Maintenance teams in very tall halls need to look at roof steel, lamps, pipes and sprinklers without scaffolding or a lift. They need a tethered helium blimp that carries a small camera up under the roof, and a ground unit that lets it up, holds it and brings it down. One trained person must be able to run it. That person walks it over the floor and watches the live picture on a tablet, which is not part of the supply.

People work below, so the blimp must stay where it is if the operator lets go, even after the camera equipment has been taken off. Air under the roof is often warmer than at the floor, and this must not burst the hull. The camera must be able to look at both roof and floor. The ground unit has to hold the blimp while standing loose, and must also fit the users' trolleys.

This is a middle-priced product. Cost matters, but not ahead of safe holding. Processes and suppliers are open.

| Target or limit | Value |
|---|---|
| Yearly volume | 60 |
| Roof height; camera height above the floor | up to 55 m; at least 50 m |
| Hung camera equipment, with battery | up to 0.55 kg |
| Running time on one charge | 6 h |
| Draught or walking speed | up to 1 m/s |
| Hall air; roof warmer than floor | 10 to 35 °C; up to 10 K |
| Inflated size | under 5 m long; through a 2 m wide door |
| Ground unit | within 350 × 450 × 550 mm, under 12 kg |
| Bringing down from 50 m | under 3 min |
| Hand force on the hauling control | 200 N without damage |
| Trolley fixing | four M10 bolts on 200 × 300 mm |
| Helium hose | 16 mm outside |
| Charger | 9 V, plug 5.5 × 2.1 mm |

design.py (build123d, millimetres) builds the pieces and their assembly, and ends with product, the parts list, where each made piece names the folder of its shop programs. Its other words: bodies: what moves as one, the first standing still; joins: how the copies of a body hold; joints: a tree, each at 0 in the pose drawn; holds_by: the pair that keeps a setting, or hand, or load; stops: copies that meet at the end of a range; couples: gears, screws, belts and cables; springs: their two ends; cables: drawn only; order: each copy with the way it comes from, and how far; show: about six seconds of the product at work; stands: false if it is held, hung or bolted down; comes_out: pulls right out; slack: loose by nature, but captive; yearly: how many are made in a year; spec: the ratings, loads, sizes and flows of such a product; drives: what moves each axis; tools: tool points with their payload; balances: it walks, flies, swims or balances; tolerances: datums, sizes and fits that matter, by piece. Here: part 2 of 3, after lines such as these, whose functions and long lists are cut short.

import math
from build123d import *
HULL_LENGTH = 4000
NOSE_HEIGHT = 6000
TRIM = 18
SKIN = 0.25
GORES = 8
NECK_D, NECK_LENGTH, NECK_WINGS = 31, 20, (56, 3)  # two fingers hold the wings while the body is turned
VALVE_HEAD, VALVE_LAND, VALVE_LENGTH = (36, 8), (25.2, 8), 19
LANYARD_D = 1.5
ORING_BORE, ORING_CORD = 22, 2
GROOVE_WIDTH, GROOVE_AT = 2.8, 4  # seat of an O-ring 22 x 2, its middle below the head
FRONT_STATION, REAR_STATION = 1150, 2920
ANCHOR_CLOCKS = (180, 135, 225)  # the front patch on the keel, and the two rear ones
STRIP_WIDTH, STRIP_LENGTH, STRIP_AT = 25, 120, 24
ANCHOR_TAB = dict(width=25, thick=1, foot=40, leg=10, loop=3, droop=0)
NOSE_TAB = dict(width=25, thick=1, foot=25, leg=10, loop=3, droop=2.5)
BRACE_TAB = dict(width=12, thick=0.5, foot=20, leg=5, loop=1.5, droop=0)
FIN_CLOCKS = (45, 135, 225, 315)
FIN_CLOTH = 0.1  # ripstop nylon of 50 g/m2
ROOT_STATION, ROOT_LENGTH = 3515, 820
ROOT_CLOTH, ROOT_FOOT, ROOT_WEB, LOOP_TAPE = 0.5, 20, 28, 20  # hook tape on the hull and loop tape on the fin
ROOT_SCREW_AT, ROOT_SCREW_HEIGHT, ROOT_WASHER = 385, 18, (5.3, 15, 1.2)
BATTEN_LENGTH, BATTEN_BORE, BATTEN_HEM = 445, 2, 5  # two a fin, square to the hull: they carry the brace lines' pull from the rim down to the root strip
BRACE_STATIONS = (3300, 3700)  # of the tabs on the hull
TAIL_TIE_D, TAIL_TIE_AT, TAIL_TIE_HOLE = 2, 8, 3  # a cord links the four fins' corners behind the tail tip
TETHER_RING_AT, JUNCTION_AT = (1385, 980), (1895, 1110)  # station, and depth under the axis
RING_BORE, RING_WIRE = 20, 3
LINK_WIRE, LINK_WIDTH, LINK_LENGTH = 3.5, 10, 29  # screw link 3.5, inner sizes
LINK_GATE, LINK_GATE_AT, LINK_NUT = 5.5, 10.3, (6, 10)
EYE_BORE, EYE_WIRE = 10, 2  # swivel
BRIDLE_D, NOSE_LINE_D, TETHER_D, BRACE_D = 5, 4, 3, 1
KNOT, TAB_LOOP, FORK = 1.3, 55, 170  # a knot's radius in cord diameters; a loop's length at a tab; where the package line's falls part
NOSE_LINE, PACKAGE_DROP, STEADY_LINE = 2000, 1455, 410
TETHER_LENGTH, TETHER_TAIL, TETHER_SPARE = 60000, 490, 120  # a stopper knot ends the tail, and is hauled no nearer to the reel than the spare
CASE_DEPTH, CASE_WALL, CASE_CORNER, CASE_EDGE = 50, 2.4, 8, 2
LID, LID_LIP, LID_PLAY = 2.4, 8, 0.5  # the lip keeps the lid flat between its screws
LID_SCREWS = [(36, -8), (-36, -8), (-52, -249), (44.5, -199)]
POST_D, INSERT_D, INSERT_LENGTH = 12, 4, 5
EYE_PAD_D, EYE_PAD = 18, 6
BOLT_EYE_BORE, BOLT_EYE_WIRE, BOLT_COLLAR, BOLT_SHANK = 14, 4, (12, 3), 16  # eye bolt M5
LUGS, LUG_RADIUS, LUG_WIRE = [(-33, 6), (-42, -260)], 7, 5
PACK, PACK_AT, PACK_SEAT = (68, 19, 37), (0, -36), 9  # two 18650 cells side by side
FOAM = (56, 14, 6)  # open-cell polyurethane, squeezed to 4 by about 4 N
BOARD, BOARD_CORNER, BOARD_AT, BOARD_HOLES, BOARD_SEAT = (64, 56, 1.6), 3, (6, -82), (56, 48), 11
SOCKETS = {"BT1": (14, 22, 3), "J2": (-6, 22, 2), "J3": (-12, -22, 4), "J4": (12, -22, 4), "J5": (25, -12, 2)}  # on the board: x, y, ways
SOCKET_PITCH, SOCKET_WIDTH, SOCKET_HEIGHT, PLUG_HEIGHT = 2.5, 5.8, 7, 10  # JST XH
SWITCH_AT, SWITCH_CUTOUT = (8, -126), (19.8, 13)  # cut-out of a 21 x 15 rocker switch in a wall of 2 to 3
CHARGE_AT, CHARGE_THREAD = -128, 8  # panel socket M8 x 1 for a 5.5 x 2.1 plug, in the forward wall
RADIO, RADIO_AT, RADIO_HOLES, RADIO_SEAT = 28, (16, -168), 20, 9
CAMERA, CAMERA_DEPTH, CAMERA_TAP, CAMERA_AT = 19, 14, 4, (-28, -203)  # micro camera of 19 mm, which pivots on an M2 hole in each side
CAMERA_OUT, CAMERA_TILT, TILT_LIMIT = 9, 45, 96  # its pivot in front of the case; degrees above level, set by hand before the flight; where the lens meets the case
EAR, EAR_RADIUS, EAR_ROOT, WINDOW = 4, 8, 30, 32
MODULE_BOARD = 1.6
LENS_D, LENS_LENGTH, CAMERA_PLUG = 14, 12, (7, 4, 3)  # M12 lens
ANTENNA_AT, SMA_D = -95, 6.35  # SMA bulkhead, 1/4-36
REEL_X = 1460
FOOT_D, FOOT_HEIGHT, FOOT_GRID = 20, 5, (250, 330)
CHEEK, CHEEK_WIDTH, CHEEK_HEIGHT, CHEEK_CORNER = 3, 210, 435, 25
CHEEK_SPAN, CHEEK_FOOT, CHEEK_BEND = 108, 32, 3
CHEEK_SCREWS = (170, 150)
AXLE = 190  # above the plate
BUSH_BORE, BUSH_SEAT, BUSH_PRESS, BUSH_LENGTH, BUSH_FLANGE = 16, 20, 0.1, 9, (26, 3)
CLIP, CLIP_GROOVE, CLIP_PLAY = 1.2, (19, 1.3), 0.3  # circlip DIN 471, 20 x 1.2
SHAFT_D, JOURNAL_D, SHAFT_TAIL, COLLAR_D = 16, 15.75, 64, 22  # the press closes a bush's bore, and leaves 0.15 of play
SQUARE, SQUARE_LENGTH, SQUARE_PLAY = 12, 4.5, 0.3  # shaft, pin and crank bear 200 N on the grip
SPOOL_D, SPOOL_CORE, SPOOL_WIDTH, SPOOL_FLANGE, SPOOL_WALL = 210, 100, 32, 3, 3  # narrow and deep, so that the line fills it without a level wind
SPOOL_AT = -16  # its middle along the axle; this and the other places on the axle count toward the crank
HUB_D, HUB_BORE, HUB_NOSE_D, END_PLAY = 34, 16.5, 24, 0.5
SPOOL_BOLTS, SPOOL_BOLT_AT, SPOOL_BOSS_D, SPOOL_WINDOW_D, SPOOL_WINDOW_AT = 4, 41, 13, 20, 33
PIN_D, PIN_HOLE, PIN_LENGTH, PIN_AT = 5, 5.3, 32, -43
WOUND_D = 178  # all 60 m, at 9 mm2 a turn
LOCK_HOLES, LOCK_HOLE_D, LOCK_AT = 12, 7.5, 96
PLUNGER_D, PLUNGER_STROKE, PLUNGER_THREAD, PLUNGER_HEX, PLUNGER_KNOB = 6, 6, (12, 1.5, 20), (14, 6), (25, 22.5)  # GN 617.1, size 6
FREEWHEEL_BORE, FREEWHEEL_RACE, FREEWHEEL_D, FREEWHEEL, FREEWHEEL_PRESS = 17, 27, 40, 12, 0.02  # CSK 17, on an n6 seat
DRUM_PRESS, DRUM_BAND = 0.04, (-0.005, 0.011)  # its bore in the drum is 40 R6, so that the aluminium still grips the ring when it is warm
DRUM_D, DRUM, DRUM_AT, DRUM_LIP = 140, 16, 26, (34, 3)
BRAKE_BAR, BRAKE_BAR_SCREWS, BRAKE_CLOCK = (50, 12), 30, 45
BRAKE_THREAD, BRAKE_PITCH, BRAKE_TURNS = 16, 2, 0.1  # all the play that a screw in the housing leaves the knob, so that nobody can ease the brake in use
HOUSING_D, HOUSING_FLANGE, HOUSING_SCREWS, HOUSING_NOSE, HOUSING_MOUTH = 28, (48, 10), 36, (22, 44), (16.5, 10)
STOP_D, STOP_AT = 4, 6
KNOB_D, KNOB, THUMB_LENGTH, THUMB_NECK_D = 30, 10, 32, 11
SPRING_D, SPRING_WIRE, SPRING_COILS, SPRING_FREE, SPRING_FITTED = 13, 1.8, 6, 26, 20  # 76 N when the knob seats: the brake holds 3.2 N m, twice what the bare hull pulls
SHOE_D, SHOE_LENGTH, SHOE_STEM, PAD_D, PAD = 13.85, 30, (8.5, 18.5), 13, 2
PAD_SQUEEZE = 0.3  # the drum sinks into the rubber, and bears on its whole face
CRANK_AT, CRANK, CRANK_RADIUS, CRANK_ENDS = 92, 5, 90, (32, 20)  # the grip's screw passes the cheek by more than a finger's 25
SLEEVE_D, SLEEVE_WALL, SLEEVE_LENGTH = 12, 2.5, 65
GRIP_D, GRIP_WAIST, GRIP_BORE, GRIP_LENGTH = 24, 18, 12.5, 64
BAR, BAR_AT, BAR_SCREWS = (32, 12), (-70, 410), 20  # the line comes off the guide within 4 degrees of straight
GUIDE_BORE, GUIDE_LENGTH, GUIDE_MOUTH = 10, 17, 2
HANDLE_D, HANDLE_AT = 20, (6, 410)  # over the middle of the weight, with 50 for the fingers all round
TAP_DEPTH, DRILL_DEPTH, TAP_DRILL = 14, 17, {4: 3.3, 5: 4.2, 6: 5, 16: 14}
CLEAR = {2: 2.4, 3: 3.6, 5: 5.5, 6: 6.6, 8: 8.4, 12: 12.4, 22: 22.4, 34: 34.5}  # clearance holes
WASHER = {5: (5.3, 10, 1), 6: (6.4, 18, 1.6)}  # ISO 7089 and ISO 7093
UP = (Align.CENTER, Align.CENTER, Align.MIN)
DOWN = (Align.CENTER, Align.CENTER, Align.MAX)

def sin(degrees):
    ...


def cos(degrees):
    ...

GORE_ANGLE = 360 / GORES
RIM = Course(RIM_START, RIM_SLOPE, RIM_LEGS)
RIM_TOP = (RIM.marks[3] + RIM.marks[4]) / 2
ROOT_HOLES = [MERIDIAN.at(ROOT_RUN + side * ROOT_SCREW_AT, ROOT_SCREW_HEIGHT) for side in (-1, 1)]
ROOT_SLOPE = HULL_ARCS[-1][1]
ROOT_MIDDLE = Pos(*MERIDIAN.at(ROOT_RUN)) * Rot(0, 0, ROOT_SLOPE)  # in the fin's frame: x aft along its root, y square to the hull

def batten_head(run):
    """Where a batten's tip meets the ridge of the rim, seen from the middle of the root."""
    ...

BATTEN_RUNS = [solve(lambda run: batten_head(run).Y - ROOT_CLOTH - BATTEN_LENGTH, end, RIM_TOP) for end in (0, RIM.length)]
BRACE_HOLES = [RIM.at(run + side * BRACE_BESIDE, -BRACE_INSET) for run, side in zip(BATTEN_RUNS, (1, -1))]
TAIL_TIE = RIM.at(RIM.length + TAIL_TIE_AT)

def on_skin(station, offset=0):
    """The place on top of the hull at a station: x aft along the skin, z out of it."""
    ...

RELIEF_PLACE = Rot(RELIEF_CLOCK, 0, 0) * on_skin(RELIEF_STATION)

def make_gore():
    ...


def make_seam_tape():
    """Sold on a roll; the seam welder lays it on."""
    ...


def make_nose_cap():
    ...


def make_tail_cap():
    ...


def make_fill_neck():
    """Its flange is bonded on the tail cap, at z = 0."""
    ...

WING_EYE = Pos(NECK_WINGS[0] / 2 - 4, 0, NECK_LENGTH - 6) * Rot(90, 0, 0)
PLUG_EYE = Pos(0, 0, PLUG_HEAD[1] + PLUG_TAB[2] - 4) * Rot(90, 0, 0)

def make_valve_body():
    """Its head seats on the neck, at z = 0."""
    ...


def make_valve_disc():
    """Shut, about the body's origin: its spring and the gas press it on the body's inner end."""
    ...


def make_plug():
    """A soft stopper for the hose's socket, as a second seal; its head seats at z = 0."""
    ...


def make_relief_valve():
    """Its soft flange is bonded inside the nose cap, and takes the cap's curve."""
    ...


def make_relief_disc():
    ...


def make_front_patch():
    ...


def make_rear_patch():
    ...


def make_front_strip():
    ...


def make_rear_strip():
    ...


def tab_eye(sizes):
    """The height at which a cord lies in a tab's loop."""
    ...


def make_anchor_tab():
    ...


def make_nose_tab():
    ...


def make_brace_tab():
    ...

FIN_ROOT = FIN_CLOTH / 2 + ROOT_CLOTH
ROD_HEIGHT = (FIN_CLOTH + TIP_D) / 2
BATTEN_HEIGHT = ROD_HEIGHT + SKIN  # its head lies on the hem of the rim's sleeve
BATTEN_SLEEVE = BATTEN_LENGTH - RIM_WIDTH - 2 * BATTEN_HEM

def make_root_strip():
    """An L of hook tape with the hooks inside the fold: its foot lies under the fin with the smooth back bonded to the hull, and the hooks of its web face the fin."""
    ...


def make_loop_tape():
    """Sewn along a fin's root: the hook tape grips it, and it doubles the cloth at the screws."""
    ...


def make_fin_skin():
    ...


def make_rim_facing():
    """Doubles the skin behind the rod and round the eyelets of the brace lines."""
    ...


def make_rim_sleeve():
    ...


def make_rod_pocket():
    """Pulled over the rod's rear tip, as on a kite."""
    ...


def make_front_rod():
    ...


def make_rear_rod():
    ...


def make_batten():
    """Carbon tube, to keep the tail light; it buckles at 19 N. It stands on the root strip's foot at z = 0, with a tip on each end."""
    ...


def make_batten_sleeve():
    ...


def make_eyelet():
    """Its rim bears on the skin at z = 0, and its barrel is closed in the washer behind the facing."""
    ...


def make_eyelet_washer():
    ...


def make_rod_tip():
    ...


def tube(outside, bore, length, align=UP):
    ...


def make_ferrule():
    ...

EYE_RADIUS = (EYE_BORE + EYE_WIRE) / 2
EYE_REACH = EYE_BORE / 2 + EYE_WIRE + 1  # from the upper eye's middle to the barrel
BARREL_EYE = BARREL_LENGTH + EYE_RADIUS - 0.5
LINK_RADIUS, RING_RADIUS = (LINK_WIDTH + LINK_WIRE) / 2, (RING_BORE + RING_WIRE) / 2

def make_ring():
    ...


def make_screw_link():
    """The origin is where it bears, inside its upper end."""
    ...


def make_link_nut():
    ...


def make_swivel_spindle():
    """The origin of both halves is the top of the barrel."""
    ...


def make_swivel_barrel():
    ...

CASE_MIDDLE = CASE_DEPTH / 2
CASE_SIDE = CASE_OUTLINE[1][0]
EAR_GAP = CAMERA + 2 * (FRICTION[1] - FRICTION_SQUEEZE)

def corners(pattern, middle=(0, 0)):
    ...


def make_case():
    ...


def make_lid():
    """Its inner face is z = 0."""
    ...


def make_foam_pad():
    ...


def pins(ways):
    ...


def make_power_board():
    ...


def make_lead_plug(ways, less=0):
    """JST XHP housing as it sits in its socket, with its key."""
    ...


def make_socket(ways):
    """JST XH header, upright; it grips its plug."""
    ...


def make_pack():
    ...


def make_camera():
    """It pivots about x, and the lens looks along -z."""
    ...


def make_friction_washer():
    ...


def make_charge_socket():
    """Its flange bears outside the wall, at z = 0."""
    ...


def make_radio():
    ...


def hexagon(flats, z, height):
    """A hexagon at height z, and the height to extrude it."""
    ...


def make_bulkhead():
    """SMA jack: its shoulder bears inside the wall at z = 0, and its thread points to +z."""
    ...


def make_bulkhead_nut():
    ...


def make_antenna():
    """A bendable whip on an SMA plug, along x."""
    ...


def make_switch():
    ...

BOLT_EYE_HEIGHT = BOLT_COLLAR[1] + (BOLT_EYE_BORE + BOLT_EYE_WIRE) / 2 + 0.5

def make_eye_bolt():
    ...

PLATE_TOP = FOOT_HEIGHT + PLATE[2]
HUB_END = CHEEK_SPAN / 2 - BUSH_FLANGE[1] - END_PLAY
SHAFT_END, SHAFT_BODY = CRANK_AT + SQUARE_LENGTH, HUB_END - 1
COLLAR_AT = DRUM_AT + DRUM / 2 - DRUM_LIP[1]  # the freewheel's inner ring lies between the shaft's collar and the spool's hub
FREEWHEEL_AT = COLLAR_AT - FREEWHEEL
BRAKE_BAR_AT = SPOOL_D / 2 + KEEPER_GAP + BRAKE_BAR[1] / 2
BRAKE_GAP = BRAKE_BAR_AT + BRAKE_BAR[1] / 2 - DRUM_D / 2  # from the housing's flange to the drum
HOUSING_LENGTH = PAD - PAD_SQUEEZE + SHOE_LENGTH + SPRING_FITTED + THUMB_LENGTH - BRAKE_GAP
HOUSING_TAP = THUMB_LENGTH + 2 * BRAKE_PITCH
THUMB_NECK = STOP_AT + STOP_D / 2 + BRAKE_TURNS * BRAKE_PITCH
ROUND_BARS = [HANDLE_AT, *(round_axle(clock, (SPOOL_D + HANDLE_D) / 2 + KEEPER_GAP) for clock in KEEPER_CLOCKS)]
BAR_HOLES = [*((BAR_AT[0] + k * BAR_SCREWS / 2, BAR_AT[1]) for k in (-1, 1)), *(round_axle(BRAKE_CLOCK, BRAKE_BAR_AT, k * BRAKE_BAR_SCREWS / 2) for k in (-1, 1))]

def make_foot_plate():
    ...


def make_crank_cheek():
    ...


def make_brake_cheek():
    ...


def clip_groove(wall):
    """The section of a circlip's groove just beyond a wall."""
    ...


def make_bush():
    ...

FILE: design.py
def make_shaft():
    """The crank's end points to +z."""
    with BuildPart() as shaft:
        with Locations((0, 0, -SHAFT_TAIL)):
            Cylinder(JOURNAL_D / 2, SHAFT_TAIL + SHAFT_END, align=UP)
        chamfer(shaft.edges().filter_by(GeomType.CIRCLE), 0.5)
        for d, start, end in ((SHAFT_D, -SHAFT_BODY, FREEWHEEL_AT), (FREEWHEEL_BORE + FREEWHEEL_PRESS, FREEWHEEL_AT, COLLAR_AT), (COLLAR_D, COLLAR_AT, HUB_END)):
            with Locations((0, 0, start)):
                Cylinder(d / 2, end - start, align=UP)
        chamfer(shaft.edges().filter_by_position(Axis.Z, FREEWHEEL_AT - 0.1, FREEWHEEL_AT + 0.1).sort_by(SortBy.RADIUS)[-1], 0.4)  # leads the freewheel on
        with Locations((0, 0, CRANK_AT)), PolarLocations((SQUARE + SHAFT_D) / 2, 4):
            Box(SHAFT_D, SHAFT_D, CRANK, align=UP, mode=Mode.SUBTRACT)
        with Locations((0, 0, SHAFT_END)):
            CounterBoreHole(TAP_DRILL[6] / 2, 3, TAP_DEPTH, DRILL_DEPTH)  # M6
        with Locations(Pos(0, 0, PIN_AT) * Rot(90, 0, 0)):
            Hole(PIN_D / 2)
    return shaft.part


def make_spool():
    """The core and hub between the two flanges, about the middle of the wound line."""
    with BuildPart() as spool:
        with BuildSketch():
            Circle(SPOOL_CORE / 2)
            Circle(SPOOL_CORE / 2 - SPOOL_WALL, mode=Mode.SUBTRACT)
            with PolarLocations(SPOOL_BOLT_AT / 2, SPOOL_BOLTS, 45):
                Rectangle(SPOOL_BOLT_AT, 2 * SPOOL_WALL)
            with PolarLocations(SPOOL_BOLT_AT, SPOOL_BOLTS, 45):
                Circle(SPOOL_BOSS_D / 2)
                Circle(CLEAR[5] / 2, mode=Mode.SUBTRACT)
        extrude(amount=SPOOL_WIDTH / 2, both=True)
        for d, end in ((HUB_D, SPOOL_AT + SPOOL_WIDTH / 2 + 2 * SPOOL_FLANGE), (HUB_NOSE_D, FREEWHEEL_AT - END_PLAY)):
            with Locations((0, 0, -HUB_END - SPOOL_AT)):
                Cylinder(d / 2, HUB_END + end, align=UP)
        Hole(HUB_BORE / 2)
        chamfer(spool.edges().group_by(Axis.Z)[0] + spool.edges().group_by(Axis.Z)[-1], 0.6)
        with Locations(Pos(0, 0, PIN_AT - SPOOL_AT) * Rot(90, 0, 0)):
            Hole(PIN_HOLE / 2)
        with Locations(Pos(SPOOL_CORE / 2, 0, 0) * Rot(0, 90, 0)):
            Hole(TETHER_D * 0.8, 2 * SPOOL_WALL)  # the tether's end is knotted behind this hole
    return spool.part


def make_spool_flange():
    with BuildPart() as flange:
        with BuildSketch():
            Circle(SPOOL_D / 2)
            Circle(CLEAR[HUB_D] / 2, mode=Mode.SUBTRACT)
            with PolarLocations(SPOOL_BOLT_AT, SPOOL_BOLTS, 45):
                Circle(CLEAR[5] / 2, mode=Mode.SUBTRACT)
            with PolarLocations(SPOOL_WINDOW_AT, SPOOL_BOLTS):
                Circle(SPOOL_WINDOW_D / 2, mode=Mode.SUBTRACT)
            with PolarLocations(LOCK_AT, LOCK_HOLES):
                Circle(LOCK_HOLE_D / 2, mode=Mode.SUBTRACT)
        extrude(amount=SPOOL_FLANGE)
    return flange.part


def make_wound_tether():
    return tube(WOUND_D, SPOOL_CORE, SPOOL_WIDTH, Align.CENTER)


def make_freewheel_inner():
    return tube(FREEWHEEL_RACE, FREEWHEEL_BORE, FREEWHEEL)


def make_freewheel_outer():
    return tube(FREEWHEEL_D, FREEWHEEL_RACE + 0.04, FREEWHEEL)


def make_brake_drum():
    """The freewheel is pressed in from z = 0, up to the lip."""
    with BuildPart() as drum:
        Cylinder(DRUM_D / 2, DRUM, align=UP)
        with Locations(Rot(180, 0, 0)):
            CounterBoreHole(DRUM_LIP[0] / 2, (FREEWHEEL_D - DRUM_PRESS) / 2, DRUM - DRUM_LIP[1])
        chamfer(drum.edges().group_by(Axis.Z)[0] + drum.edges().group_by(Axis.Z)[-1].sort_by(SortBy.RADIUS)[-1:], 0.5)
    return drum.part


def make_crank():
    with BuildPart() as crank:
        with BuildSketch():
            hub, end = (d / 2 for d in CRANK_ENDS)
            lean = math.degrees(math.asin((hub - end) / CRANK_RADIUS))
            flank = [(hub * sin(lean), hub * cos(lean)), (CRANK_RADIUS + end * sin(lean), end * cos(lean))]
            Polygon(*[(x, -y) for x, y in flank], *flank[::-1], align=None)
            Circle(hub)
            with Locations((CRANK_RADIUS, 0)):
                Circle(end)
                Circle(CLEAR[6] / 2, mode=Mode.SUBTRACT)
            with BuildSketch(mode=Mode.SUBTRACT):
                Circle((JOURNAL_D + SQUARE_PLAY) / 2)
                Rectangle(SQUARE + SQUARE_PLAY, SQUARE + SQUARE_PLAY, mode=Mode.INTERSECT)
        extrude(amount=CRANK)
    return crank.part


def make_grip_sleeve():
    return tube(SLEEVE_D, SLEEVE_D - 2 * SLEEVE_WALL, SLEEVE_LENGTH)


def make_grip():
    with BuildPart() as grip:
        with BuildSketch(Plane.XZ):
            with BuildLine():
                Polyline((GRIP_WAIST / 2, 0), (GRIP_BORE / 2, 0), (GRIP_BORE / 2, GRIP_LENGTH), (GRIP_WAIST / 2, GRIP_LENGTH))
                ThreePointArc((GRIP_WAIST / 2, GRIP_LENGTH), (GRIP_D / 2, GRIP_LENGTH / 2), (GRIP_WAIST / 2, 0))
            make_face()
        revolve(axis=Axis.Z)
    return grip.part


STOP = Pos(0, HOUSING_D / 2, HOUSING_LENGTH - STOP_AT) * Rot(-90, 0, 0)


def make_brake_housing():
    """Its flange bears on the brake bar, at z = 0. Shoe, spring and thumb screw go in from the outer end."""
    with BuildPart() as housing:
        Cylinder(HOUSING_FLANGE[0] / 2, HOUSING_FLANGE[1], align=UP)
        Cylinder(HOUSING_D / 2, HOUSING_LENGTH, align=UP)
        Cylinder(HOUSING_NOSE[0] / 2, HOUSING_NOSE[1], align=DOWN)
        rims = housing.edges().filter_by(GeomType.CIRCLE)
        chamfer(rims.group_by(Axis.Z)[0] + rims.group_by(Axis.Z)[-1] + rims.group_by(SortBy.RADIUS)[-1], 0.5)
        with Locations((0, 0, HOUSING_LENGTH)):
            CounterBoreHole(TAP_DRILL[BRAKE_THREAD] / 2, BRAKE_THREAD / 2, HOUSING_TAP)  # M16
            Hole(HOUSING_MOUTH[0] / 2, HOUSING_MOUTH[1])
        with Locations(STOP):
            Hole(STOP_D / 2, HOUSING_D / 2)  # M4
        with GridLocations(HOUSING_SCREWS, 0, 2, 1):
            Hole(2.5)  # M5
    return housing.part


def make_thumb_screw():
    """M16. Its knob seats on the housing, so that no hand presses the drum harder than the spring does; the stop screw reaches into its neck and keeps it down."""
    with BuildPart() as screw:
        Cylinder(KNOB_D / 2, KNOB, align=UP)  # knurled
        chamfer(screw.edges().group_by(Axis.Z)[-1], 1)
        Cylinder(THUMB_NECK_D / 2, THUMB_NECK, align=DOWN)
        with Locations((0, 0, -THUMB_NECK)):
            Cylinder(BRAKE_THREAD / 2, THUMB_LENGTH - THUMB_NECK, align=DOWN)
        chamfer(screw.edges().group_by(Axis.Z)[0], 1.3)
    return screw.part


def make_brake_spring():
    return tube(SPRING_D, SPRING_D - 2 * SPRING_WIRE, SPRING_FITTED)


def make_brake_shoe():
    with BuildPart() as shoe:
        Cylinder(SHOE_D / 2, SHOE_LENGTH, align=UP)
        Cylinder(SHOE_STEM[0] / 2, SHOE_LENGTH + SHOE_STEM[1], align=UP)  # centres the spring
        chamfer(shoe.edges().group_by(Axis.Z)[-1], 0.4)
    return shoe.part


def make_brake_pad():
    with BuildPart() as pad:
        Cylinder(PAD_D / 2, PAD, align=UP)
    return pad.part


def make_plunger_body():
    """Its hexagon bears on the cheek, at z = 0."""
    d, _, length = PLUNGER_THREAD
    with BuildPart() as body:
        extrude(*hexagon(PLUNGER_HEX[0], 0, PLUNGER_HEX[1]))
        Cylinder(d / 2, length, align=DOWN)
        with Locations(Pos(0, 0, -length) * Rot(180, 0, 0)):
            CounterBoreHole(PLUNGER_D / 3 + 0.05, PLUNGER_D / 2 + 0.03, length)
    return body.part


def make_plunger_pin():
    """Drawn back to its rest, about the body's origin."""
    knob, height = PLUNGER_KNOB
    with BuildPart() as pin:
        Cylinder(PLUNGER_D / 2, PLUNGER_THREAD[2], align=DOWN)
        chamfer(pin.edges().group_by(Axis.Z)[0], 0.5)
        Cylinder(PLUNGER_D / 3, PLUNGER_HEX[1] + PLUNGER_STROKE, align=UP)
        with Locations((0, 0, PLUNGER_HEX[1] + PLUNGER_STROKE)):
            Cylinder(PLUNGER_HEX[0] / 2, height, align=UP)
            with Locations((0, 0, height)):
                Cylinder(knob / 2, height / 3, align=DOWN)
        fillet(pin.edges().filter_by(GeomType.CIRCLE).group_by(SortBy.RADIUS)[-1], 3)
    return pin.part


def cross_bar(section, screws, holes):
    """Between the cheeks, with two M5 in each end; holes are x, y and diameter."""
    with BuildPart() as bar:
        Box(section[0], CHEEK_SPAN, section[1])
        for x, y, d in holes:
            with Locations((x, y)):
                Hole(d / 2)
        for side in (-1, 1):
            with Locations(Rot(90 * side, 0, 0) * Pos(0, 0, CHEEK_SPAN / 2)), GridLocations(screws, 0, 2, 1):
                CounterBoreHole(TAP_DRILL[5] / 2, 2.5, TAP_DEPTH, DRILL_DEPTH)  # M5
    return bar.part


GUIDE_BAR_HOLES = [(0, -SPOOL_AT, BUSH_SEAT)]
BRAKE_BAR_HOLES = [(0, -DRUM_AT, CLEAR[HOUSING_NOSE[0]]), *((k * HOUSING_SCREWS / 2, -DRUM_AT, CLEAR[5]) for k in (-1, 1))]


def make_guide_bar():
    return cross_bar(BAR, BAR_SCREWS, GUIDE_BAR_HOLES)


def make_brake_bar():
    return cross_bar(BRAKE_BAR, BRAKE_BAR_SCREWS, BRAKE_BAR_HOLES)


def make_line_guide():
    """Its flange bears on top of the bar, at z = 0."""
    groove = clip_groove(BAR[1])
    with BuildPart() as guide:
        Cylinder(BUSH_FLANGE[0] / 2, BUSH_FLANGE[1], align=DOWN)
        Cylinder((BUSH_SEAT + BUSH_PRESS) / 2, GUIDE_LENGTH, align=UP)
        chamfer(guide.edges().group_by(Axis.Z)[-1], 0.5)
        Hole(GUIDE_BORE / 2)
        fillet(guide.edges().filter_by(GeomType.CIRCLE).group_by(SortBy.RADIUS)[0], GUIDE_MOUTH)
        revolve(groove, Axis.Z, mode=Mode.SUBTRACT)
    return guide.part


def make_handle():
    with BuildPart() as handle:
        Cylinder(HANDLE_D / 2, CHEEK_SPAN)
        chamfer(handle.edges().filter_by(GeomType.CIRCLE), 0.5)
        with Locations(*[Rot(turn, 0, 0) * Pos(0, 0, CHEEK_SPAN / 2) for turn in (0, 180)]):
            CounterBoreHole(TAP_DRILL[6] / 2, 3, TAP_DEPTH, DRILL_DEPTH)  # M6
    return handle.part


# ================================================================ standard parts
def make_button_screw(d, length):
    head, height, key = {3: (5.7, 1.65, 2), 4: (7.6, 2.2, 2.5), 5: (9.5, 2.75, 3), 6: (10.5, 3.3, 4)}[d]
    with BuildPart() as screw:
        with BuildSketch(Plane.XZ):
            with BuildLine():
                Polyline((0.42 * d, height), (0, height), (0, -length), (d / 2, -length), (d / 2, 0), (head / 2, 0), (head / 2, 0.15 * height))
                RadiusArc((head / 2, 0.15 * height), (0.42 * d, height), -head * 0.6)
            make_face()
        revolve(axis=Axis.Z)
        extrude(*hexagon(key, height / 3, height), mode=Mode.SUBTRACT)
    return screw.part


def make_cap_screw(d, length):
    head, key = {2: (3.8, 1.5), 6: (10, 5)}[d]
    with BuildPart() as screw:
        Cylinder(head / 2, d, align=UP)
        chamfer(screw.edges().group_by(Axis.Z)[-1], d / 12)
        Cylinder(d / 2, length, align=DOWN)
        extrude(*hexagon(key, 0.45 * d, d), mode=Mode.SUBTRACT)
    return screw.part


def make_pan_screw(d, length, head, height):
    with BuildPart() as screw:
        Cylinder(head / 2, height, align=UP)
        fillet(screw.edges().group_by(Axis.Z)[-1], height / 2)
        Cylinder(d / 2, length, align=DOWN)
        with Locations((0, 0, height)):
            for turn in (0, 90):
                Box(head / 2, d / 5, height / 2, rotation=(0, 0, turn), align=DOWN, mode=Mode.SUBTRACT)
    return screw.part


def make_lock_nut(d):
    flats, height, collar = {5: (8, 4.7, 6.2), 6: (10, 5.2, 7)}[d]
    with BuildPart() as nut:
        extrude(*hexagon(flats, 0, height))
        Cylinder(flats * 0.46, collar, align=UP)
        Hole(d / 2)
    return nut.part


def make_wing_nut():
    with BuildPart() as nut:
        Cone(5, 4, 6.5, align=UP)
        with BuildSketch(Plane.XZ):
            Polygon((3.5, 1.5), (12.5, 9), (12.5, 11.5), (10, 13), (8.5, 13), (3.5, 6), align=None)
            mirror(about=Plane.YZ)
        extrude(amount=1, both=True)
        Hole(2.5)
    return nut.part


def make_washer(bore, outside, thick):
    return tube(outside, bore, thick)


def make_insert():
    return tube(INSERT_D, 3, INSERT_LENGTH, DOWN)


def make_thin_nut(d):
    with BuildPart() as nut:
        extrude(*hexagon({8: 13, 12: 18}[d], 0, d / 2))
        Hole(d / 2)
    return nut.part


def make_circlip():
    radius = CLIP_GROOVE[0] / 2
    with BuildPart() as clip:
        with BuildSketch():
            with Locations((0, -0.6)):
                Circle(radius + 2)
            with Locations((0, radius + 1.5)):
                RectangleRounded(10, 5, 1.5)
                Rectangle(2, 6, mode=Mode.SUBTRACT)
            Circle(radius, mode=Mode.SUBTRACT)
            with Locations((0, radius + 1.8)), GridLocations(6, 0, 2, 1):
                Circle(1, mode=Mode.SUBTRACT)
        extrude(amount=CLIP)
    return clip.part


def make_foot():
    with BuildPart() as foot:
        Cone(0.42 * FOOT_D, FOOT_D / 2, FOOT_HEIGHT, align=DOWN)
    return foot.part


def make_pin():
    """Slotted spring pin, 5.4 across when free, as it sits in the shaft."""
    with BuildPart() as pin:
        Cylinder(PIN_D / 2, PIN_LENGTH, align=UP)
        chamfer(pin.edges().filter_by(GeomType.CIRCLE), 0.4)
        Hole(PIN_D / 2 - 1)
        Box(PIN_D, 0.4, PIN_LENGTH, align=(Align.MIN, Align.CENTER, Align.MIN), mode=Mode.SUBTRACT)
    return pin.part


def make_o_ring():
    with BuildPart() as ring:
        Torus((ORING_BORE + ORING_CORD) / 2, ORING_CORD / 2)
    return ring.part


# ================================================================ places
def point(place, x=0, y=0, z=0):
    return (place * Pos(x, y, z)).position


def way(place, x=0, y=0, z=1):
    return (point(place, x, y, z) - place.position).normalized()


FLIP = Rot(180, 0, 0)
X, Y, Z = Vector(1, 0, 0), Vector(0, 1, 0), Vector(0, 0, 1)
HULL = Pos(0, 0, NOSE_HEIGHT) * Rot(0, TRIM, 0)
GORE_PLACES = [HULL * Rot(k * GORE_ANGLE, 0, 0) for k in range(GORES)]
TAPE_PLACES = [place * Rot(GORE_ANGLE / 2, 0, 0) for place in GORE_PLACES]
NOSE = HULL * Pos(-SKIN, 0, 0) * Rot(0, -90, 0)
RELIEF = HULL * RELIEF_PLACE
NECK = HULL * Pos(HULL_LENGTH + SKIN, 0, 0) * Rot(0, 90, 0)
VALVE = NECK * Pos(0, 0, NECK_LENGTH)
PLUG = VALVE * Pos(0, 0, VALVE_HEAD[1])
PATCHES = [HULL * Rot(clock, 0, 0) * on_skin(station) for station, clock in zip((FRONT_STATION, REAR_STATION, REAR_STATION), ANCHOR_CLOCKS)]
ANCHORS = [place * Pos(0, 0, SKIN) for place in PATCHES]
ROOTS = [HULL * Rot(clock, 0, 0) * on_skin(ROOT_STATION) * Rot(0, 0, 180) for clock in FIN_CLOCKS]
FINS = [HULL * Rot(clock + 90, 0, 0) for clock in FIN_CLOCKS]
FIN_BOLTS = [fin * Pos(*hole) * Rot(0, 0, ROOT_SLOPE) for fin in FINS for hole in ROOT_HOLES]
LOOP_TAPES = [fin * ROOT_MIDDLE * Pos(0, ROOT_SCREW_HEIGHT, -FIN_ROOT) for fin in FINS]
BATTEN_FEET = [fin * ROOT_MIDDLE * Pos(batten_head(run).X, ROOT_CLOTH) for fin in FINS for run in BATTEN_RUNS]
BATTENS = [foot * Pos(0, 0, BATTEN_HEIGHT) * Rot(-90, 0, 0) for foot in BATTEN_FEET]
EYELETS = [fin * Pos(*hole, FIN_CLOTH / 2) for fin in FINS for hole in BRACE_HOLES]
ROD_TIPS = [fin * end for fin in FINS for end in (RIM.across(0, ROD_HEIGHT).location, RIM.across(RIM.length, ROD_HEIGHT).location * FLIP)]
ROD_TIPS += [batten * end for batten in BATTENS for end in (Pos(), Pos(0, 0, BATTEN_LENGTH) * FLIP)]
BRACE_TABS = [HULL * Rot(clock - 45, 0, 0) * on_skin(station) for station in BRACE_STATIONS for clock in FIN_CLOCKS]

TETHER_RING, JUNCTION = (Pos(point(HULL, station, 0, -depth)) for station, depth in (TETHER_RING_AT, JUNCTION_AT))
TETHER_LINK, PACKAGE_LINK = (ring * Pos(0, 0, -RING_BORE / 2 + 0.03) for ring in (TETHER_RING, JUNCTION))
SWIVEL = TETHER_LINK * Pos(0, 0, -LINK_LENGTH - EYE_BORE / 2 - EYE_REACH + 0.03)

CASE = JUNCTION * Plane((0, -CASE_MIDDLE, -PACKAGE_DROP), x_dir=(-1, 0, 0), z_dir=(0, 1, 0)).location
EYE_BOLT = CASE * Pos(0, 0, CASE_MIDDLE) * Rot(-90, 0, 0)
BOARD_PLACE = CASE * Pos(*BOARD_AT, BOARD_SEAT)
SOCKET_PLACES = {name: BOARD_PLACE * Pos(x, y, BOARD[2]) for name, (x, y, _) in SOCKETS.items()}
RADIO_PLACE = CASE * Pos(*RADIO_AT, RADIO_SEAT)
CAMERA_PLACE = CASE * Pos(*CAMERA_AT, -CAMERA_OUT) * Rot(CAMERA_TILT, 0, 0)
CAMERA_SIDES = [CAMERA_PLACE * Rot(0, 90 * side, 0) for side in (-1, 1)]
CHARGE = CASE * Pos(-CASE_SIDE, CHARGE_AT, CASE_MIDDLE) * Rot(0, 90, 0)
SWITCH_PLACE = CASE * Pos(*SWITCH_AT) * FLIP
BULKHEAD = CASE * Pos(CASE_SIDE + CASE_WALL, ANTENNA_AT, CASE_MIDDLE) * Rot(0, -90, 0)

REEL = Pos(REEL_X, SPOOL_AT, 0)
FRAME = REEL * Pos(0, 0, PLATE_TOP)


def on_cheek(side, x, height, out=0):
    """A place on a cheek's inner face, or out beyond it, with z pointing outward."""
    return FRAME * Pos(x, side * (CHEEK_SPAN / 2 + out), height) * Rot(-90 * side, 0, 0)


SHAFT = FRAME * Pos(0, 0, AXLE) * Rot(90, 0, 0)
SPOOL = SHAFT * Pos(0, 0, SPOOL_AT)
SPOOL_BOLT_PLACES = [SPOOL * Rot(0, 0, 45 + 360 * k / SPOOL_BOLTS) * Pos(SPOOL_BOLT_AT, 0, 0) for k in range(SPOOL_BOLTS)]
SPOOL_FACE = SPOOL_WIDTH / 2 + SPOOL_FLANGE
CRANK_PIN = SHAFT * Pos(CRANK_RADIUS, 0, CRANK_AT)
LOCK = on_cheek(1, 0, AXLE - LOCK_AT, CHEEK)
BRAKE_BAR_PLACE = FRAME * Pos(0, 0, AXLE) * Rot(0, BRAKE_CLOCK, 0) * Pos(0, 0, BRAKE_BAR_AT)
HOUSING = BRAKE_BAR_PLACE * Pos(0, -DRUM_AT, BRAKE_BAR[1] / 2)
BRAKE = HOUSING * Pos(0, 0, HOUSING_LENGTH)
SHOE = HOUSING * Pos(0, 0, PAD - PAD_SQUEEZE - BRAKE_GAP)
GUIDE = FRAME * Pos(BAR_AT[0], 0, BAR_AT[1])
GUIDE_SEAT = GUIDE * Pos(0, -SPOOL_AT, BAR[1] / 2) * FLIP
GUIDE_TOP = point(GUIDE_SEAT, z=-BUSH_FLANGE[1])


# ================================================================ cords, as they are tied; each has its origin at a ring or other fitting that holds it
def hitch(d, wire, middle, axis, along):
    """An eye round a wire: its solid, and the place of its knot."""
    eye = Solid.make_torus((wire + d) / 2, d / 2, Plane(middle, x_dir=-along, z_dir=axis))
    return eye, middle + along * (wire / 2 + KNOT * d + 1)


def ring_hitch(ring, target):
    along = Vector(target.X - ring.position.X, 0, target.Z - ring.position.Z).normalized()
    return hitch(BRIDLE_D, RING_WIRE, ring.position + along * RING_RADIUS, along.cross(Y), along)


def tab_loop(d, place, sizes, along):
    """A loop through a tab: its solid, and the place of its knot."""
    axis, along = way(place, 0, 1, 0), along.normalized()
    pull = (along - axis * along.dot(axis)).normalized()
    middle = point(place, z=tab_eye(sizes)) + pull * (sizes["loop"] - d / 2)
    knot, side = middle + along * TAB_LOOP, axis * (sizes["width"] / 2 + d)
    path = FilletPolyline(knot + axis * 0.55 * d, middle + side + pull * 2 * d, middle + side, middle - side, middle - side + pull * 2 * d, knot - axis * 0.55 * d, radius=0.8 * d).wire()
    return Solid.sweep(Face(Wire.make_circle(d / 2, Plane(path @ 0, z_dir=path % 0))), path), knot


def cord(origin, d, eyes, strands, knots=None):
    """Eyes, straight strands from point to point, and a knot at each eye."""
    with BuildPart() as tied:
        with Locations(*[knot - origin.position for knot in [knot for _, knot in eyes] + (knots or [])]):
            Sphere(KNOT * d, rotation=(90, 0, 0))
        for eye, _ in eyes:
            add(eye.translate(-origin.position))
        for start, end in strands:
            with BuildSketch(Plane(start - origin.position, z_dir=end - start)):
                Circle(d / 2)
            extrude(amount=(end - start).length)
    return tied.part


def make_front_leg():
    eyes = [tab_loop(BRIDLE_D, ANCHORS[0], ANCHOR_TAB, TETHER_RING.position - ANCHORS[0].position), ring_hitch(TETHER_RING, ANCHORS[0].position)]
    return cord(TETHER_RING, BRIDLE_D, eyes, [(eyes[0][1], eyes[1][1])])


def make_middle_leg():
    eyes = [ring_hitch(TETHER_RING, JUNCTION.position), ring_hitch(JUNCTION, TETHER_RING.position)]
    return cord(JUNCTION, BRIDLE_D, eyes, [(eyes[0][1], eyes[1][1])])


def make_rear_legs():
    """One cord, middled on the ring."""
    middle = ring_hitch(JUNCTION, ANCHORS[1].position)
    ends = [tab_loop(BRIDLE_D, place, ANCHOR_TAB, middle[1] - point(place, z=tab_eye(ANCHOR_TAB))) for place in ANCHORS[1:]]
    return cord(JUNCTION, BRIDLE_D, [middle, *ends], [(middle[1] + Y * math.copysign(0.55 * BRIDLE_D, knot.Y), knot) for _, knot in ends])


def make_nose_line():
    loop = tab_loop(NOSE_LINE_D, NOSE, NOSE_TAB, -Z - X / 4)
    end = Vector(loop[1].X, 0, NOSE_HEIGHT - NOSE_LINE)
    return cord(Pos(NOSE.position), NOSE_LINE_D, [loop], [(loop[1], end)], [end])


def make_package_line():
    """Doubled: one fall ends at the eye bolt, the other at the lug beside it."""
    top = hitch(BRIDLE_D, LINK_WIRE, point(PACKAGE_LINK, z=-LINK_LENGTH - LINK_WIRE / 2), Y, -Z)
    bolt = hitch(BRIDLE_D, BOLT_EYE_WIRE, point(EYE_BOLT, z=BOLT_EYE_HEIGHT + (BOLT_EYE_BORE + BOLT_EYE_WIRE) / 2), X, Z)
    lug = hitch(BRIDLE_D, LUG_WIRE, point(CASE, *LUGS[0], CASE_MIDDLE) + Z * LUG_RADIUS, X, Z)
    fork, side = point(EYE_BOLT, z=FORK), X * 0.55 * BRIDLE_D
    strands = [(top[1] - side, fork - side + Z), (top[1] + side, fork + side + Z), (fork - side - Z, bolt[1]), (fork + side - Z, lug[1])]
    return cord(JUNCTION, BRIDLE_D, [top, bolt, lug], strands, [fork])


def make_steadying_line():
    lug = Pos(point(CASE, *LUGS[1], CASE_MIDDLE))
    eye, end = hitch(BRIDLE_D, LUG_WIRE, lug.position - Z * LUG_RADIUS, X, -Z), point(lug, z=-STEADY_LINE)
    return cord(lug, BRIDLE_D, [eye], [(eye[1], end)], [end])


TETHER_EYE = hitch(TETHER_D, EYE_WIRE, point(SWIVEL, z=-BARREL_EYE - EYE_RADIUS), Y, -Z)
TETHER_TOP = TETHER_EYE[1] + (GUIDE_TOP - TETHER_EYE[1]).normalized() * TETHER_TAIL


def make_tether_knot():
    return cord(SWIVEL, TETHER_D, [TETHER_EYE], [(TETHER_EYE[1], TETHER_TOP)], [TETHER_TOP])


if __name__ == "__main__":
    gore, seam_tape, rear_patch, front_strip, rear_strip = make_gore(), make_seam_tape(), make_rear_patch(), make_front_strip(), make_rear_strip()
    anchor_tab, brace_tab, root_strip, loop_tape, rod_pocket = make_anchor_tab(), make_brace_tab(), make_root_strip(), make_loop_tape(), make_rod_pocket()
    fin_skin, rim_facing, rim_sleeve, front_rod, rear_rod = make_fin_skin(), make_rim_facing(), make_rim_sleeve(), make_front_rod(), make_rear_rod()
    rod_tip, ferrule, fin_screw, wing_nut = make_rod_tip(), make_ferrule(), make_pan_screw(5, 10, 9.5, 3.7), make_wing_nut()
    batten, batten_sleeve, eyelet, eyelet_washer, fin_washer = make_batten(), make_batten_sleeve(), make_eyelet(), make_eyelet_washer(), make_washer(*ROOT_WASHER)
    ring, screw_link, link_nut, insert, lid_screw = make_ring(), make_screw_link(), make_link_nut(), make_insert(), make_button_screw(3, 8)
    board_screw, module_screw, pivot_screw, friction_washer = make_pan_screw(2.9, 9.5, 5.5, 2.4), make_pan_screw(2.2, 6.5, 4.2, 1.8), make_cap_screw(2, 8), make_friction_washer()
    sockets, plugs = ({ways: make(ways) for ways in (2, 3, 4)} for make in (make_socket, make_lead_plug))
    foot, bush, circlip, round_bar, spool_flange = make_foot(), make_bush(), make_circlip(), make_handle(), make_spool_flange()
    screw_m5, screw_m6, washer_m5, washer_m6 = make_button_screw(5, 12), make_button_screw(6, 12), make_washer(*WASHER[5]), make_washer(*WASHER[6])
    housing_screw, spool_screw, nut_m5 = make_button_screw(5, 20), make_button_screw(5, 45), make_lock_nut(5)
    assembly = Compound(children=[
        *[place * gore for place in GORE_PLACES],  # Gore
        *[place * seam_tape for place in TAPE_PLACES],  # Seam tape
        HULL * make_nose_cap(),  # Nose cap-1
        HULL * make_tail_cap(),  # Tail cap-1
        NECK * make_fill_neck(),  # Fill neck-1
        VALVE * make_valve_body(),  # Valve body-1
        VALVE * make_valve_disc(),  # Valve disc-1
        VALVE * Pos(0, 0, -GROOVE_AT) * make_o_ring(),  # O-ring-1
        PLUG * make_plug(),  # Fill plug-1
        RELIEF * make_relief_valve(),  # Relief valve-1
        RELIEF * make_relief_disc(),  # Relief disc-1
        NOSE * make_nose_tab(),  # Nose tab-1
        PATCHES[0] * make_front_patch(),  # Front patch-1
        *[place * rear_patch for place in PATCHES[1:]],  # Rear patch
        *[place * anchor_tab for place in ANCHORS],  # Anchor tab
        *[ANCHORS[0] * Pos(x, 0, 0) * front_strip for x in (-STRIP_AT, STRIP_AT)],  # Front cross strip
        *[place * Pos(x, 0, 0) * rear_strip for place in ANCHORS[1:] for x in (-STRIP_AT, STRIP_AT)],  # Rear cross strip

        *[place * brace_tab for place in BRACE_TABS],  # Brace tab
        *[place * root_strip for place in ROOTS],  # Root strip
        *[fin * fin_skin for fin in FINS],  # Fin skin
        *[fin * rim_facing for fin in FINS],  # Rim facing
        *[fin * rim_sleeve for fin in FINS],  # Rim sleeve
        *[fin * rod_pocket for fin in FINS],  # Rod pocket
        *[place * loop_tape for place in LOOP_TAPES],  # Loop tape
        *[fin * Pos(0, 0, ROD_HEIGHT) * front_rod for fin in FINS],  # Front rod
        *[fin * Pos(0, 0, ROD_HEIGHT) * rear_rod for fin in FINS],  # Rear rod
        *[fin * RIM.across(RIM_TOP, ROD_HEIGHT).location * ferrule for fin in FINS],  # Ferrule
        *[place * batten for place in BATTENS],  # Batten
        *[place * Pos(0, BATTEN_HEM + BATTEN_SLEEVE / 2) * Rot(0, 0, 90) * batten_sleeve for place in BATTEN_FEET],  # Batten sleeve
        *[place * rod_tip for place in ROD_TIPS],  # Rod tip
        *[place * eyelet for place in EYELETS],  # Eyelet
        *[place * Pos(0, 0, -2 * FIN_CLOTH) * eyelet_washer for place in EYELETS],  # Eyelet washer
        *[place * Pos(0, 0, FIN_CLOTH / 2) * fin_washer for place in FIN_BOLTS],  # Fin washer
        *[place * Pos(0, 0, FIN_CLOTH / 2 + ROOT_WASHER[2]) * fin_screw for place in FIN_BOLTS],  # Fin screw
        *[place * FLIP * Pos(0, 0, FIN_ROOT + ROOT_CLOTH) * wing_nut for place in FIN_BOLTS],  # Wing nut
        *[place * ring for place in (TETHER_RING, JUNCTION)],  # Bridle ring
        *[place * screw_link for place in (TETHER_LINK, PACKAGE_LINK)],  # Screw link
        *[place * Pos(0, LINK_RADIUS, -LINK_GATE_AT) * link_nut for place in (TETHER_LINK, PACKAGE_LINK)],  # Link nut
        TETHER_RING * make_front_leg(),  # Front bridle cord-1
        JUNCTION * make_middle_leg(),  # Middle bridle cord-1
        JUNCTION * make_rear_legs(),  # Rear bridle cord-1
        Pos(NOSE.position) * make_nose_line(),  # Nose cord-1
        JUNCTION * make_package_line(),  # Package cord-1
        Pos(point(CASE, *LUGS[1], CASE_MIDDLE)) * make_steadying_line(),  # Steadying cord-1
        SWIVEL * make_tether_knot(),  # Tether knot-1
        SWIVEL * make_swivel_spindle(),  # Swivel spindle-1
        SWIVEL * make_swivel_barrel(),  # Swivel barrel-1
        CASE * make_case(),  # Case-1
        CASE * Pos(0, 0, CASE_DEPTH) * make_lid(),  # Lid-1
        *[CASE * Pos(x, y, CASE_DEPTH) * insert for x, y in LID_SCREWS],  # Insert
        *[CASE * Pos(x, y, CASE_DEPTH + LID) * lid_screw for x, y in LID_SCREWS],  # Lid screw
        EYE_BOLT * make_eye_bolt(),  # Eye bolt-1
        EYE_BOLT * FLIP * Pos(0, 0, EYE_PAD) * washer_m5,  # Washer M5-1
        EYE_BOLT * FLIP * Pos(0, 0, EYE_PAD + WASHER[5][2]) * nut_m5,  # Lock nut M5-1
        CASE * Pos(*PACK_AT, PACK_SEAT) * make_pack(),  # Battery pack-1
        CASE * Pos(*PACK_AT, CASE_DEPTH - FOAM[2]) * make_foam_pad(),  # Foam pad-1
        BOARD_PLACE * make_power_board(),  # Power board-1
        *[BOARD_PLACE * Pos(x, y, BOARD[2]) * board_screw for x, y in corners(BOARD_HOLES)],  # Board screw
        *[SOCKET_PLACES[name] * sockets[2] for name in ("J2", "J5")],  # Socket 2-way
        SOCKET_PLACES["BT1"] * sockets[3],  # Socket 3-way-1
        *[SOCKET_PLACES[name] * sockets[4] for name in ("J3", "J4")],  # Socket 4-way
        *[SOCKET_PLACES[name] * plugs[2] for name in ("J2", "J5")],  # Lead plug 2-way
        SOCKET_PLACES["BT1"] * plugs[3],  # Lead plug 3-way-1
        *[SOCKET_PLACES[name] * plugs[4] for name in ("J3", "J4")],  # Lead plug 4-way
        CAMERA_PLACE * make_camera(),  # Camera-1
        *[side * Pos(0, 0, CAMERA / 2) * friction_washer for side in CAMERA_SIDES],  # Friction washer
        *[side * Pos(0, 0, EAR_GAP / 2 + EAR) * pivot_screw for side in CAMERA_SIDES],  # Pivot screw
        RADIO_PLACE * make_radio(),  # Video transmitter-1
        *[RADIO_PLACE * Pos(x, y, MODULE_BOARD) * module_screw for x, y in corners((RADIO_HOLES, RADIO_HOLES))],  # Module screw
        CHARGE * make_charge_socket(),  # Charge socket-1
        CHARGE * FLIP * Pos(0, 0, CASE_WALL) * make_thin_nut(CHARGE_THREAD),  # Socket nut-1
        SWITCH_PLACE * make_switch(),  # Switch-1
        BULKHEAD * make_bulkhead(),  # Antenna jack-1
        BULKHEAD * Pos(0, 0, CASE_WALL) * make_bulkhead_nut(),  # Jack nut-1
        BULKHEAD * Pos(0, 0, 5) * Rot(0, -90, 0) * make_antenna(),  # Antenna-1
        REEL * Pos(0, 0, FOOT_HEIGHT) * make_foot_plate(),  # Foot plate-1
        *[REEL * Pos(x, y, FOOT_HEIGHT) * foot for x, y in corners(FOOT_GRID)],  # Rubber foot
        FRAME * Pos(0, -CHEEK_SPAN / 2) * Rot(0, 0, 180) * make_crank_cheek(),  # Crank cheek-1
        FRAME * Pos(0, CHEEK_SPAN / 2) * make_brake_cheek(),  # Brake cheek-1
        *[FRAME * Pos(x, y, CHEEK) * screw_m6 for x, y in corners(CHEEK_SCREWS)],  # Screw M6
        *[on_cheek(side, *bar, CHEEK) * screw_m6 for side in (-1, 1) for bar in ROUND_BARS],  # Screw M6
        SHAFT * Pos(0, 0, CRANK_AT + CRANK + WASHER[6][2]) * screw_m6,  # Screw M6-11
        *[on_cheek(side, *hole, CHEEK) * screw_m5 for side in (-1, 1) for hole in BAR_HOLES],  # Screw M5
        *[HOUSING * Pos(k * HOUSING_SCREWS / 2, 0, -BRAKE_BAR[1]) * FLIP * housing_screw for k in (-1, 1)],  # Housing screw
        *[on_cheek(side, 0, AXLE) * bush for side in (-1, 1)],  # Bush
        *[on_cheek(side, 0, AXLE, CHEEK + CLIP_PLAY) * circlip for side in (-1, 1)],  # Circlip
        GUIDE_SEAT * Pos(0, 0, BAR[1] + CLIP_PLAY) * circlip,  # Circlip-3
        LOCK * make_plunger_body(),  # Plunger body-1
        LOCK * make_plunger_pin(),  # Plunger pin-1
        LOCK * Pos(0, 0, -CHEEK) * FLIP * make_thin_nut(PLUNGER_THREAD[0]),  # Plunger nut-1
        BRAKE_BAR_PLACE * make_brake_bar(),  # Brake bar-1
        HOUSING * make_brake_housing(),  # Brake housing-1
        HOUSING * STOP * make_button_screw(STOP_D, 8),  # Stop screw-1
        BRAKE * make_thumb_screw(),  # Thumb screw-1
        SHOE * Pos(0, 0, SHOE_LENGTH) * make_brake_spring(),  # Brake spring-1
        SHOE * make_brake_shoe(),  # Brake shoe-1
        SHOE * FLIP * make_brake_pad(),  # Brake pad-1
        GUIDE * make_guide_bar(),  # Guide bar-1
        GUIDE_SEAT * make_line_guide(),  # Line guide-1
        FRAME * Pos(HANDLE_AT[0], 0, HANDLE_AT[1]) * Rot(90, 0, 0) * round_bar,  # Carrying bar-1
        *[FRAME * Pos(x, 0, z) * Rot(90, 0, 0) * round_bar for x, z in ROUND_BARS[1:]],  # Keeper bar
        SHAFT * make_shaft(),  # Shaft-1
        SHAFT * Pos(0, 0, FREEWHEEL_AT) * make_freewheel_inner(),  # Freewheel inner ring-1
        SHAFT * Pos(0, 0, FREEWHEEL_AT) * make_freewheel_outer(),  # Freewheel outer ring-1
        SHAFT * Pos(0, 0, DRUM_AT - DRUM / 2) * make_brake_drum(),  # Brake drum-1
        SPOOL * make_spool(),  # Spool-1
        *[SPOOL * Pos(0, 0, z) * spool_flange for z in (-SPOOL_FACE, SPOOL_WIDTH / 2)],  # Spool flange
        *[place * FLIP * Pos(0, 0, SPOOL_FACE) * spool_screw for place in SPOOL_BOLT_PLACES],  # Spool screw
        *[place * Pos(0, 0, SPOOL_FACE) * nut_m5 for place in SPOOL_BOLT_PLACES],  # Lock nut M5
        SPOOL * make_wound_tether(),  # Wound tether-1
        SHAFT * Pos(0, PIN_LENGTH / 2, PIN_AT) * Rot(90, 0, 0) * make_pin(),  # Cross pin-1
        SHAFT * Pos(0, 0, CRANK_AT) * make_crank(),  # Crank-1
        SHAFT * Pos(0, 0, CRANK_AT + CRANK) * washer_m6,  # Washer M6-1
        CRANK_PIN * Pos(0, 0, CRANK) * make_grip_sleeve(),  # Grip sleeve-1
        CRANK_PIN * Pos(0, 0, CRANK + (SLEEVE_LENGTH - GRIP_LENGTH) / 2) * make_grip(),  # Grip-1
        CRANK_PIN * Pos(0, 0, CRANK + SLEEVE_LENGTH) * washer_m6,  # Washer M6-2
        CRANK_PIN * Pos(0, 0, CRANK + SLEEVE_LENGTH + WASHER[6][2]) * make_cap_screw(6, 80),  # Grip screw-1
        CRANK_PIN * FLIP * make_lock_nut(6),  # Lock nut M6-1
    ])


# ================================================================ lines and wires
WHITE, RED, PALE_RED, LINE_RED = "#ffffff fabric", "#fa4f5c fabric", "#ffb4b0 fabric", "#d8484a fabric"


def line(d, finish, start, end):
    """A taut line between two (body, point)."""
    along = (end[1] - start[1]).normalized()
    return {"d": d, "finish": finish, "through": [[*start, along], [*end, along]]}


def lead(d, finish, *path):
    """A wire in the package through (point, direction), in the case's frame."""
    return {"d": d, "finish": finish, "through": [["package", point(CASE, *at), way(CASE, *along)] for at, along in path]}


def braces():
    """Each is knotted in a fin's eyelet, and drawn taut at its tab by a sliding hitch."""
    lines = []
    for row, hole in enumerate(BRACE_HOLES):
        tabs = [point(place, z=tab_eye(BRACE_TAB)) for place in BRACE_TABS[4 * row:4 * row + 4]]
        lines += [line(BRACE_D, WHITE, ("hull", point(fin, *hole)), ("hull", tabs[(k + side) % 4])) for k, fin in enumerate(FINS) for side in (0, 1)]
    return lines + [line(TAIL_TIE_D, PALE_RED, ("hull", point(FINS[k - 1], *TAIL_TIE)), ("hull", point(FINS[k], *TAIL_TIE))) for k in range(4)]


def lanyard():
    bight = ["hull", point(VALVE, NECK_WINGS[0] / 4, NECK_WINGS[0] / 2, VALVE_HEAD[1]), (point(PLUG * PLUG_EYE) - point(NECK * WING_EYE)).normalized()]
    return {"d": LANYARD_D, "finish": "black fabric", "through": [["hull", point(NECK * WING_EYE), way(NECK, 0, 1, 0)], bight, ["plug", point(PLUG * PLUG_EYE), way(NECK, 0, -1, 0)]]}


def tether():
    lean = (GUIDE_TOP - point(SPOOL, -(WOUND_D + TETHER_D) / 2)).normalized()
    on_spool = [["reel", point(SPOOL, -WOUND_D / 2 - TETHER_D / 2, 8), lean], ["reel", GUIDE_TOP, Z]]
    return [{"d": TETHER_D, "finish": LINE_RED, "through": on_spool}, line(TETHER_D, LINE_RED, ("reel", GUIDE_TOP), ("tether end", TETHER_TOP))]


def wiring():
    def plug(name, k):
        x, y, ways = SOCKETS[name]
        return (BOARD_AT[0] + x + pins(ways)[k], BOARD_AT[1] + y, BOARD_SEAT + BOARD[2] + PLUG_HEIGHT), (0, 0, 1)

    wires, pack_end = [], PACK_AT[0] + PACK[0] / 2
    for k, colour in enumerate(("red", "black")):
        side = 2 * k - 1
        wires.append(lead(1.4, "red plastic", plug("J2", k), ((SWITCH_AT[0] - 3 + 2.5 * side, -94, 38), (0.1, -1, 0)), ((SWITCH_AT[0] + 3.5 * side, SWITCH_AT[1], 17.1), (0, 0, -1))))
        wires.append(lead(1.4, f"{colour} plastic", plug("J5", k), ((22 + side, -110, 34 + side), (-0.5, -1, -0.2)), ((-CASE_SIDE - 13, CHARGE_AT, CASE_MIDDLE + 1.5 * side), (1, 0, 0))))
    for k, colour in enumerate(("red", "black", "white")):
        height = 38.5 - 1.5 * k
        wires.append(lead(1.4, f"{colour} plastic", plug("BT1", k), ((32, -55, height - 1), (0.8, 0.6, 0)), ((40.4, -44, height), (0, 1, 0)), ((pack_end, PACK_AT[1], height), (-1, 0, 0))))
    for k, colour in enumerate(("red", "black", "yellow")):
        pin = pins(3)[k]
        wires.append(lead(1.2, f"{colour} plastic", plug("J4", k), ((12 + pin, -132, 38), (0, -1, 0)), ((RADIO_AT[0] + pin, RADIO_AT[1] + 11, RADIO_SEAT + MODULE_BOARD + 5), (0, 0, -1))))
    for k, colour in enumerate(("red", "black", "yellow", "blue")):
        pin = pins(4)[k] / 2
        wire = lead(1, f"{colour} plastic", plug("J3", k), ((-14 + pin, -145, 38), (-0.2, -1, 0)), ((CAMERA_AT[0] + pin, CAMERA_AT[1] - 16, 20), (0, -0.5, -1)))  # a loose bight, for the tilt
        wire["through"].append(["camera", point(CAMERA_PLACE, pin, 0, CAMERA_DEPTH / 2 + CAMERA_PLUG[2]), -way(CAMERA_PLACE)])
        wires.append(wire)
    coax = [((RADIO_AT[0] - 11, RADIO_AT[1], RADIO_SEAT + MODULE_BOARD + 5), (0, 0, 1)), ((-12, -140, 27), (-0.4, 1, 0)), ((-20, -108, CASE_MIDDLE), (0, 1, 0)), ((CASE_SIDE + CASE_WALL + 9, ANTENNA_AT, CASE_MIDDLE), (-1, 0, 0))]
    return [*wires, lead(1.8, "#b07848 plastic", *coax)]


# ================================================================ order of assembly
def copies(name, *numbers):
    return [f"{name}-{k}" for k in numbers]


def every(name, count):
    return copies(name, *range(1, count + 1))


def put(names, direction=None, travel=30):
    step = {"put": [names] if isinstance(names, str) else names}
    return step if direction is None else {**step, "from": direction, "travel": travel}


def group(name, *steps):
    return {"group": name, "steps": list(steps)}


FREEWHEEL_RINGS = ["Freewheel inner ring-1", "Freewheel outer ring-1"]
SOCKET_COPIES = [*every("Socket 2-way", 2), "Socket 3-way-1", *every("Socket 4-way", 2)]
PLUG_COPIES = [copy.replace("Socket", "Lead plug") for copy in SOCKET_COPIES]


def reel_steps():
    """Every screw that goes into a tapped hole gets medium threadlocker, except the thumb screw. The freewheel is turned so that it locks when line runs out."""
    out = way(HOUSING)
    return [
        put("Foot plate-1"), put(every("Rubber foot", 4), -Z),
        group("crank side", put("Crank cheek-1"), put("Bush-1", Y), put("Circlip-1", -Y)),
        put("@crank side", Z), put(copies("Screw M6", 1, 3), Z),
        group("guide", put("Guide bar-1"), put("Line guide-1", Z), put("Circlip-3", -Z)),
        group("brake bar", put("Brake bar-1"), put("Brake housing-1", out, 60), put(every("Housing screw", 2), -out)),
        put("@guide", Y), put("@brake bar", Y), put(every("Screw M5", 4), -Y), put(["Carrying bar-1", *every("Keeper bar", 2)], Y), put(copies("Screw M6", 5, 6, 7), -Y),
        group("drum", put("Brake drum-1"), put(FREEWHEEL_RINGS, Y)),
        group(
            "core", put("Spool-1"), put("Spool flange-1", Y), put("Spool flange-2", -Y), put(every("Spool screw", SPOOL_BOLTS), Y, 60), put(copies("Lock nut M5", 2, 3, 4, 5), -Y),
            {"put": ["Wound tether-1"], "in_place": "wound"},
        ),
        group("spool", put("Shaft-1"), put("@drum", Y, 110), put("@core", Y, 100), put("Cross pin-1", Z, 110)),
        put("@spool", Y, 160),
        group("brake side", put("Brake cheek-1"), put("Bush-2", -Y), put("Circlip-2", Y), put(["Plunger body-1", "Plunger pin-1"], Y), put("Plunger nut-1", -Y)),
        put("@brake side", Y, 60), put(copies("Screw M6", 2, 4), Z), put([*copies("Screw M5", 5, 6, 7, 8), *copies("Screw M6", 8, 9, 10)], Y),
        group("shoe", put("Brake shoe-1"), put("Brake pad-1", -out)), put("@shoe", out, 100), put("Brake spring-1", out, 70), put("Thumb screw-1", out, 40), put("Stop screw-1", Y, 12),
        group("crank", put("Crank-1"), put("Grip sleeve-1", -Y), put("Grip-1", -Y, 70), put("Washer M6-2", -Y), put("Grip screw-1", -Y, 90), put("Lock nut M6-1", Y)),
        put("@crank", -Y), put("Washer M6-1", -Y), put("Screw M6-11", -Y),
    ]


def gore_steps(k):
    """Patches, tabs and root strips are placed by template and pressed onto their gore while it still lies flat on the table."""
    gore, steps = f"Gore-{k + 1}", []
    for j, (doubler, strips) in enumerate(ANCHOR_PIECES):
        if gore_at(ANCHOR_CLOCKS[j]) == gore:
            steps += [put(names, way(ANCHORS[j])) for names in (doubler, f"Anchor tab-{j + 1}", strips)]
    for j, clock in enumerate(FIN_CLOCKS):
        steps += [put(f"Root strip-{j + 1}", way(ROOTS[j]))] * (gore_at(clock) == gore)
        steps += [put(copies("Brace tab", j + 1, j + 5), way(BRACE_TABS[j]))] * (gore_at(clock - 45) == gore)
    return group(f"gore {k + 1}", put(gore), *steps)


def envelope_steps():
    """Every tape is laid from outside. The closing seam runs over the welder's arm, and the nose cap's lap, a stretch at a time, over a post anvil, which both come in by the open tail.
    The tail cap comes last: it is glued cold over an air bladder that is then drawn out through the neck."""
    steps = [*(gore_steps(k) for k in range(GORES)), put("@gore 1")]
    for k in range(1, GORES):
        steps += [put(f"@gore {k + 1}", way(GORE_PLACES[k]), 300), put(f"Seam tape-{k}", way(TAPE_PLACES[k - 1]))]
    return [
        *steps, put(f"Seam tape-{GORES}", way(TAPE_PLACES[-1])),
        group("nose", put("Nose cap-1"), put(["Relief valve-1", "Relief disc-1"], -way(RELIEF)), put("Nose tab-1", way(NOSE))), put("@nose", way(NOSE)),
        group("tail", put("Tail cap-1"), put("Fill neck-1", way(NECK))), put("@tail", way(NECK), 100),
        group("valve", put(["Valve body-1", "Valve disc-1"]), put("O-ring-1", -way(VALVE))), put("@valve", way(VALVE)), put("Fill plug-1", way(PLUG)),
    ]
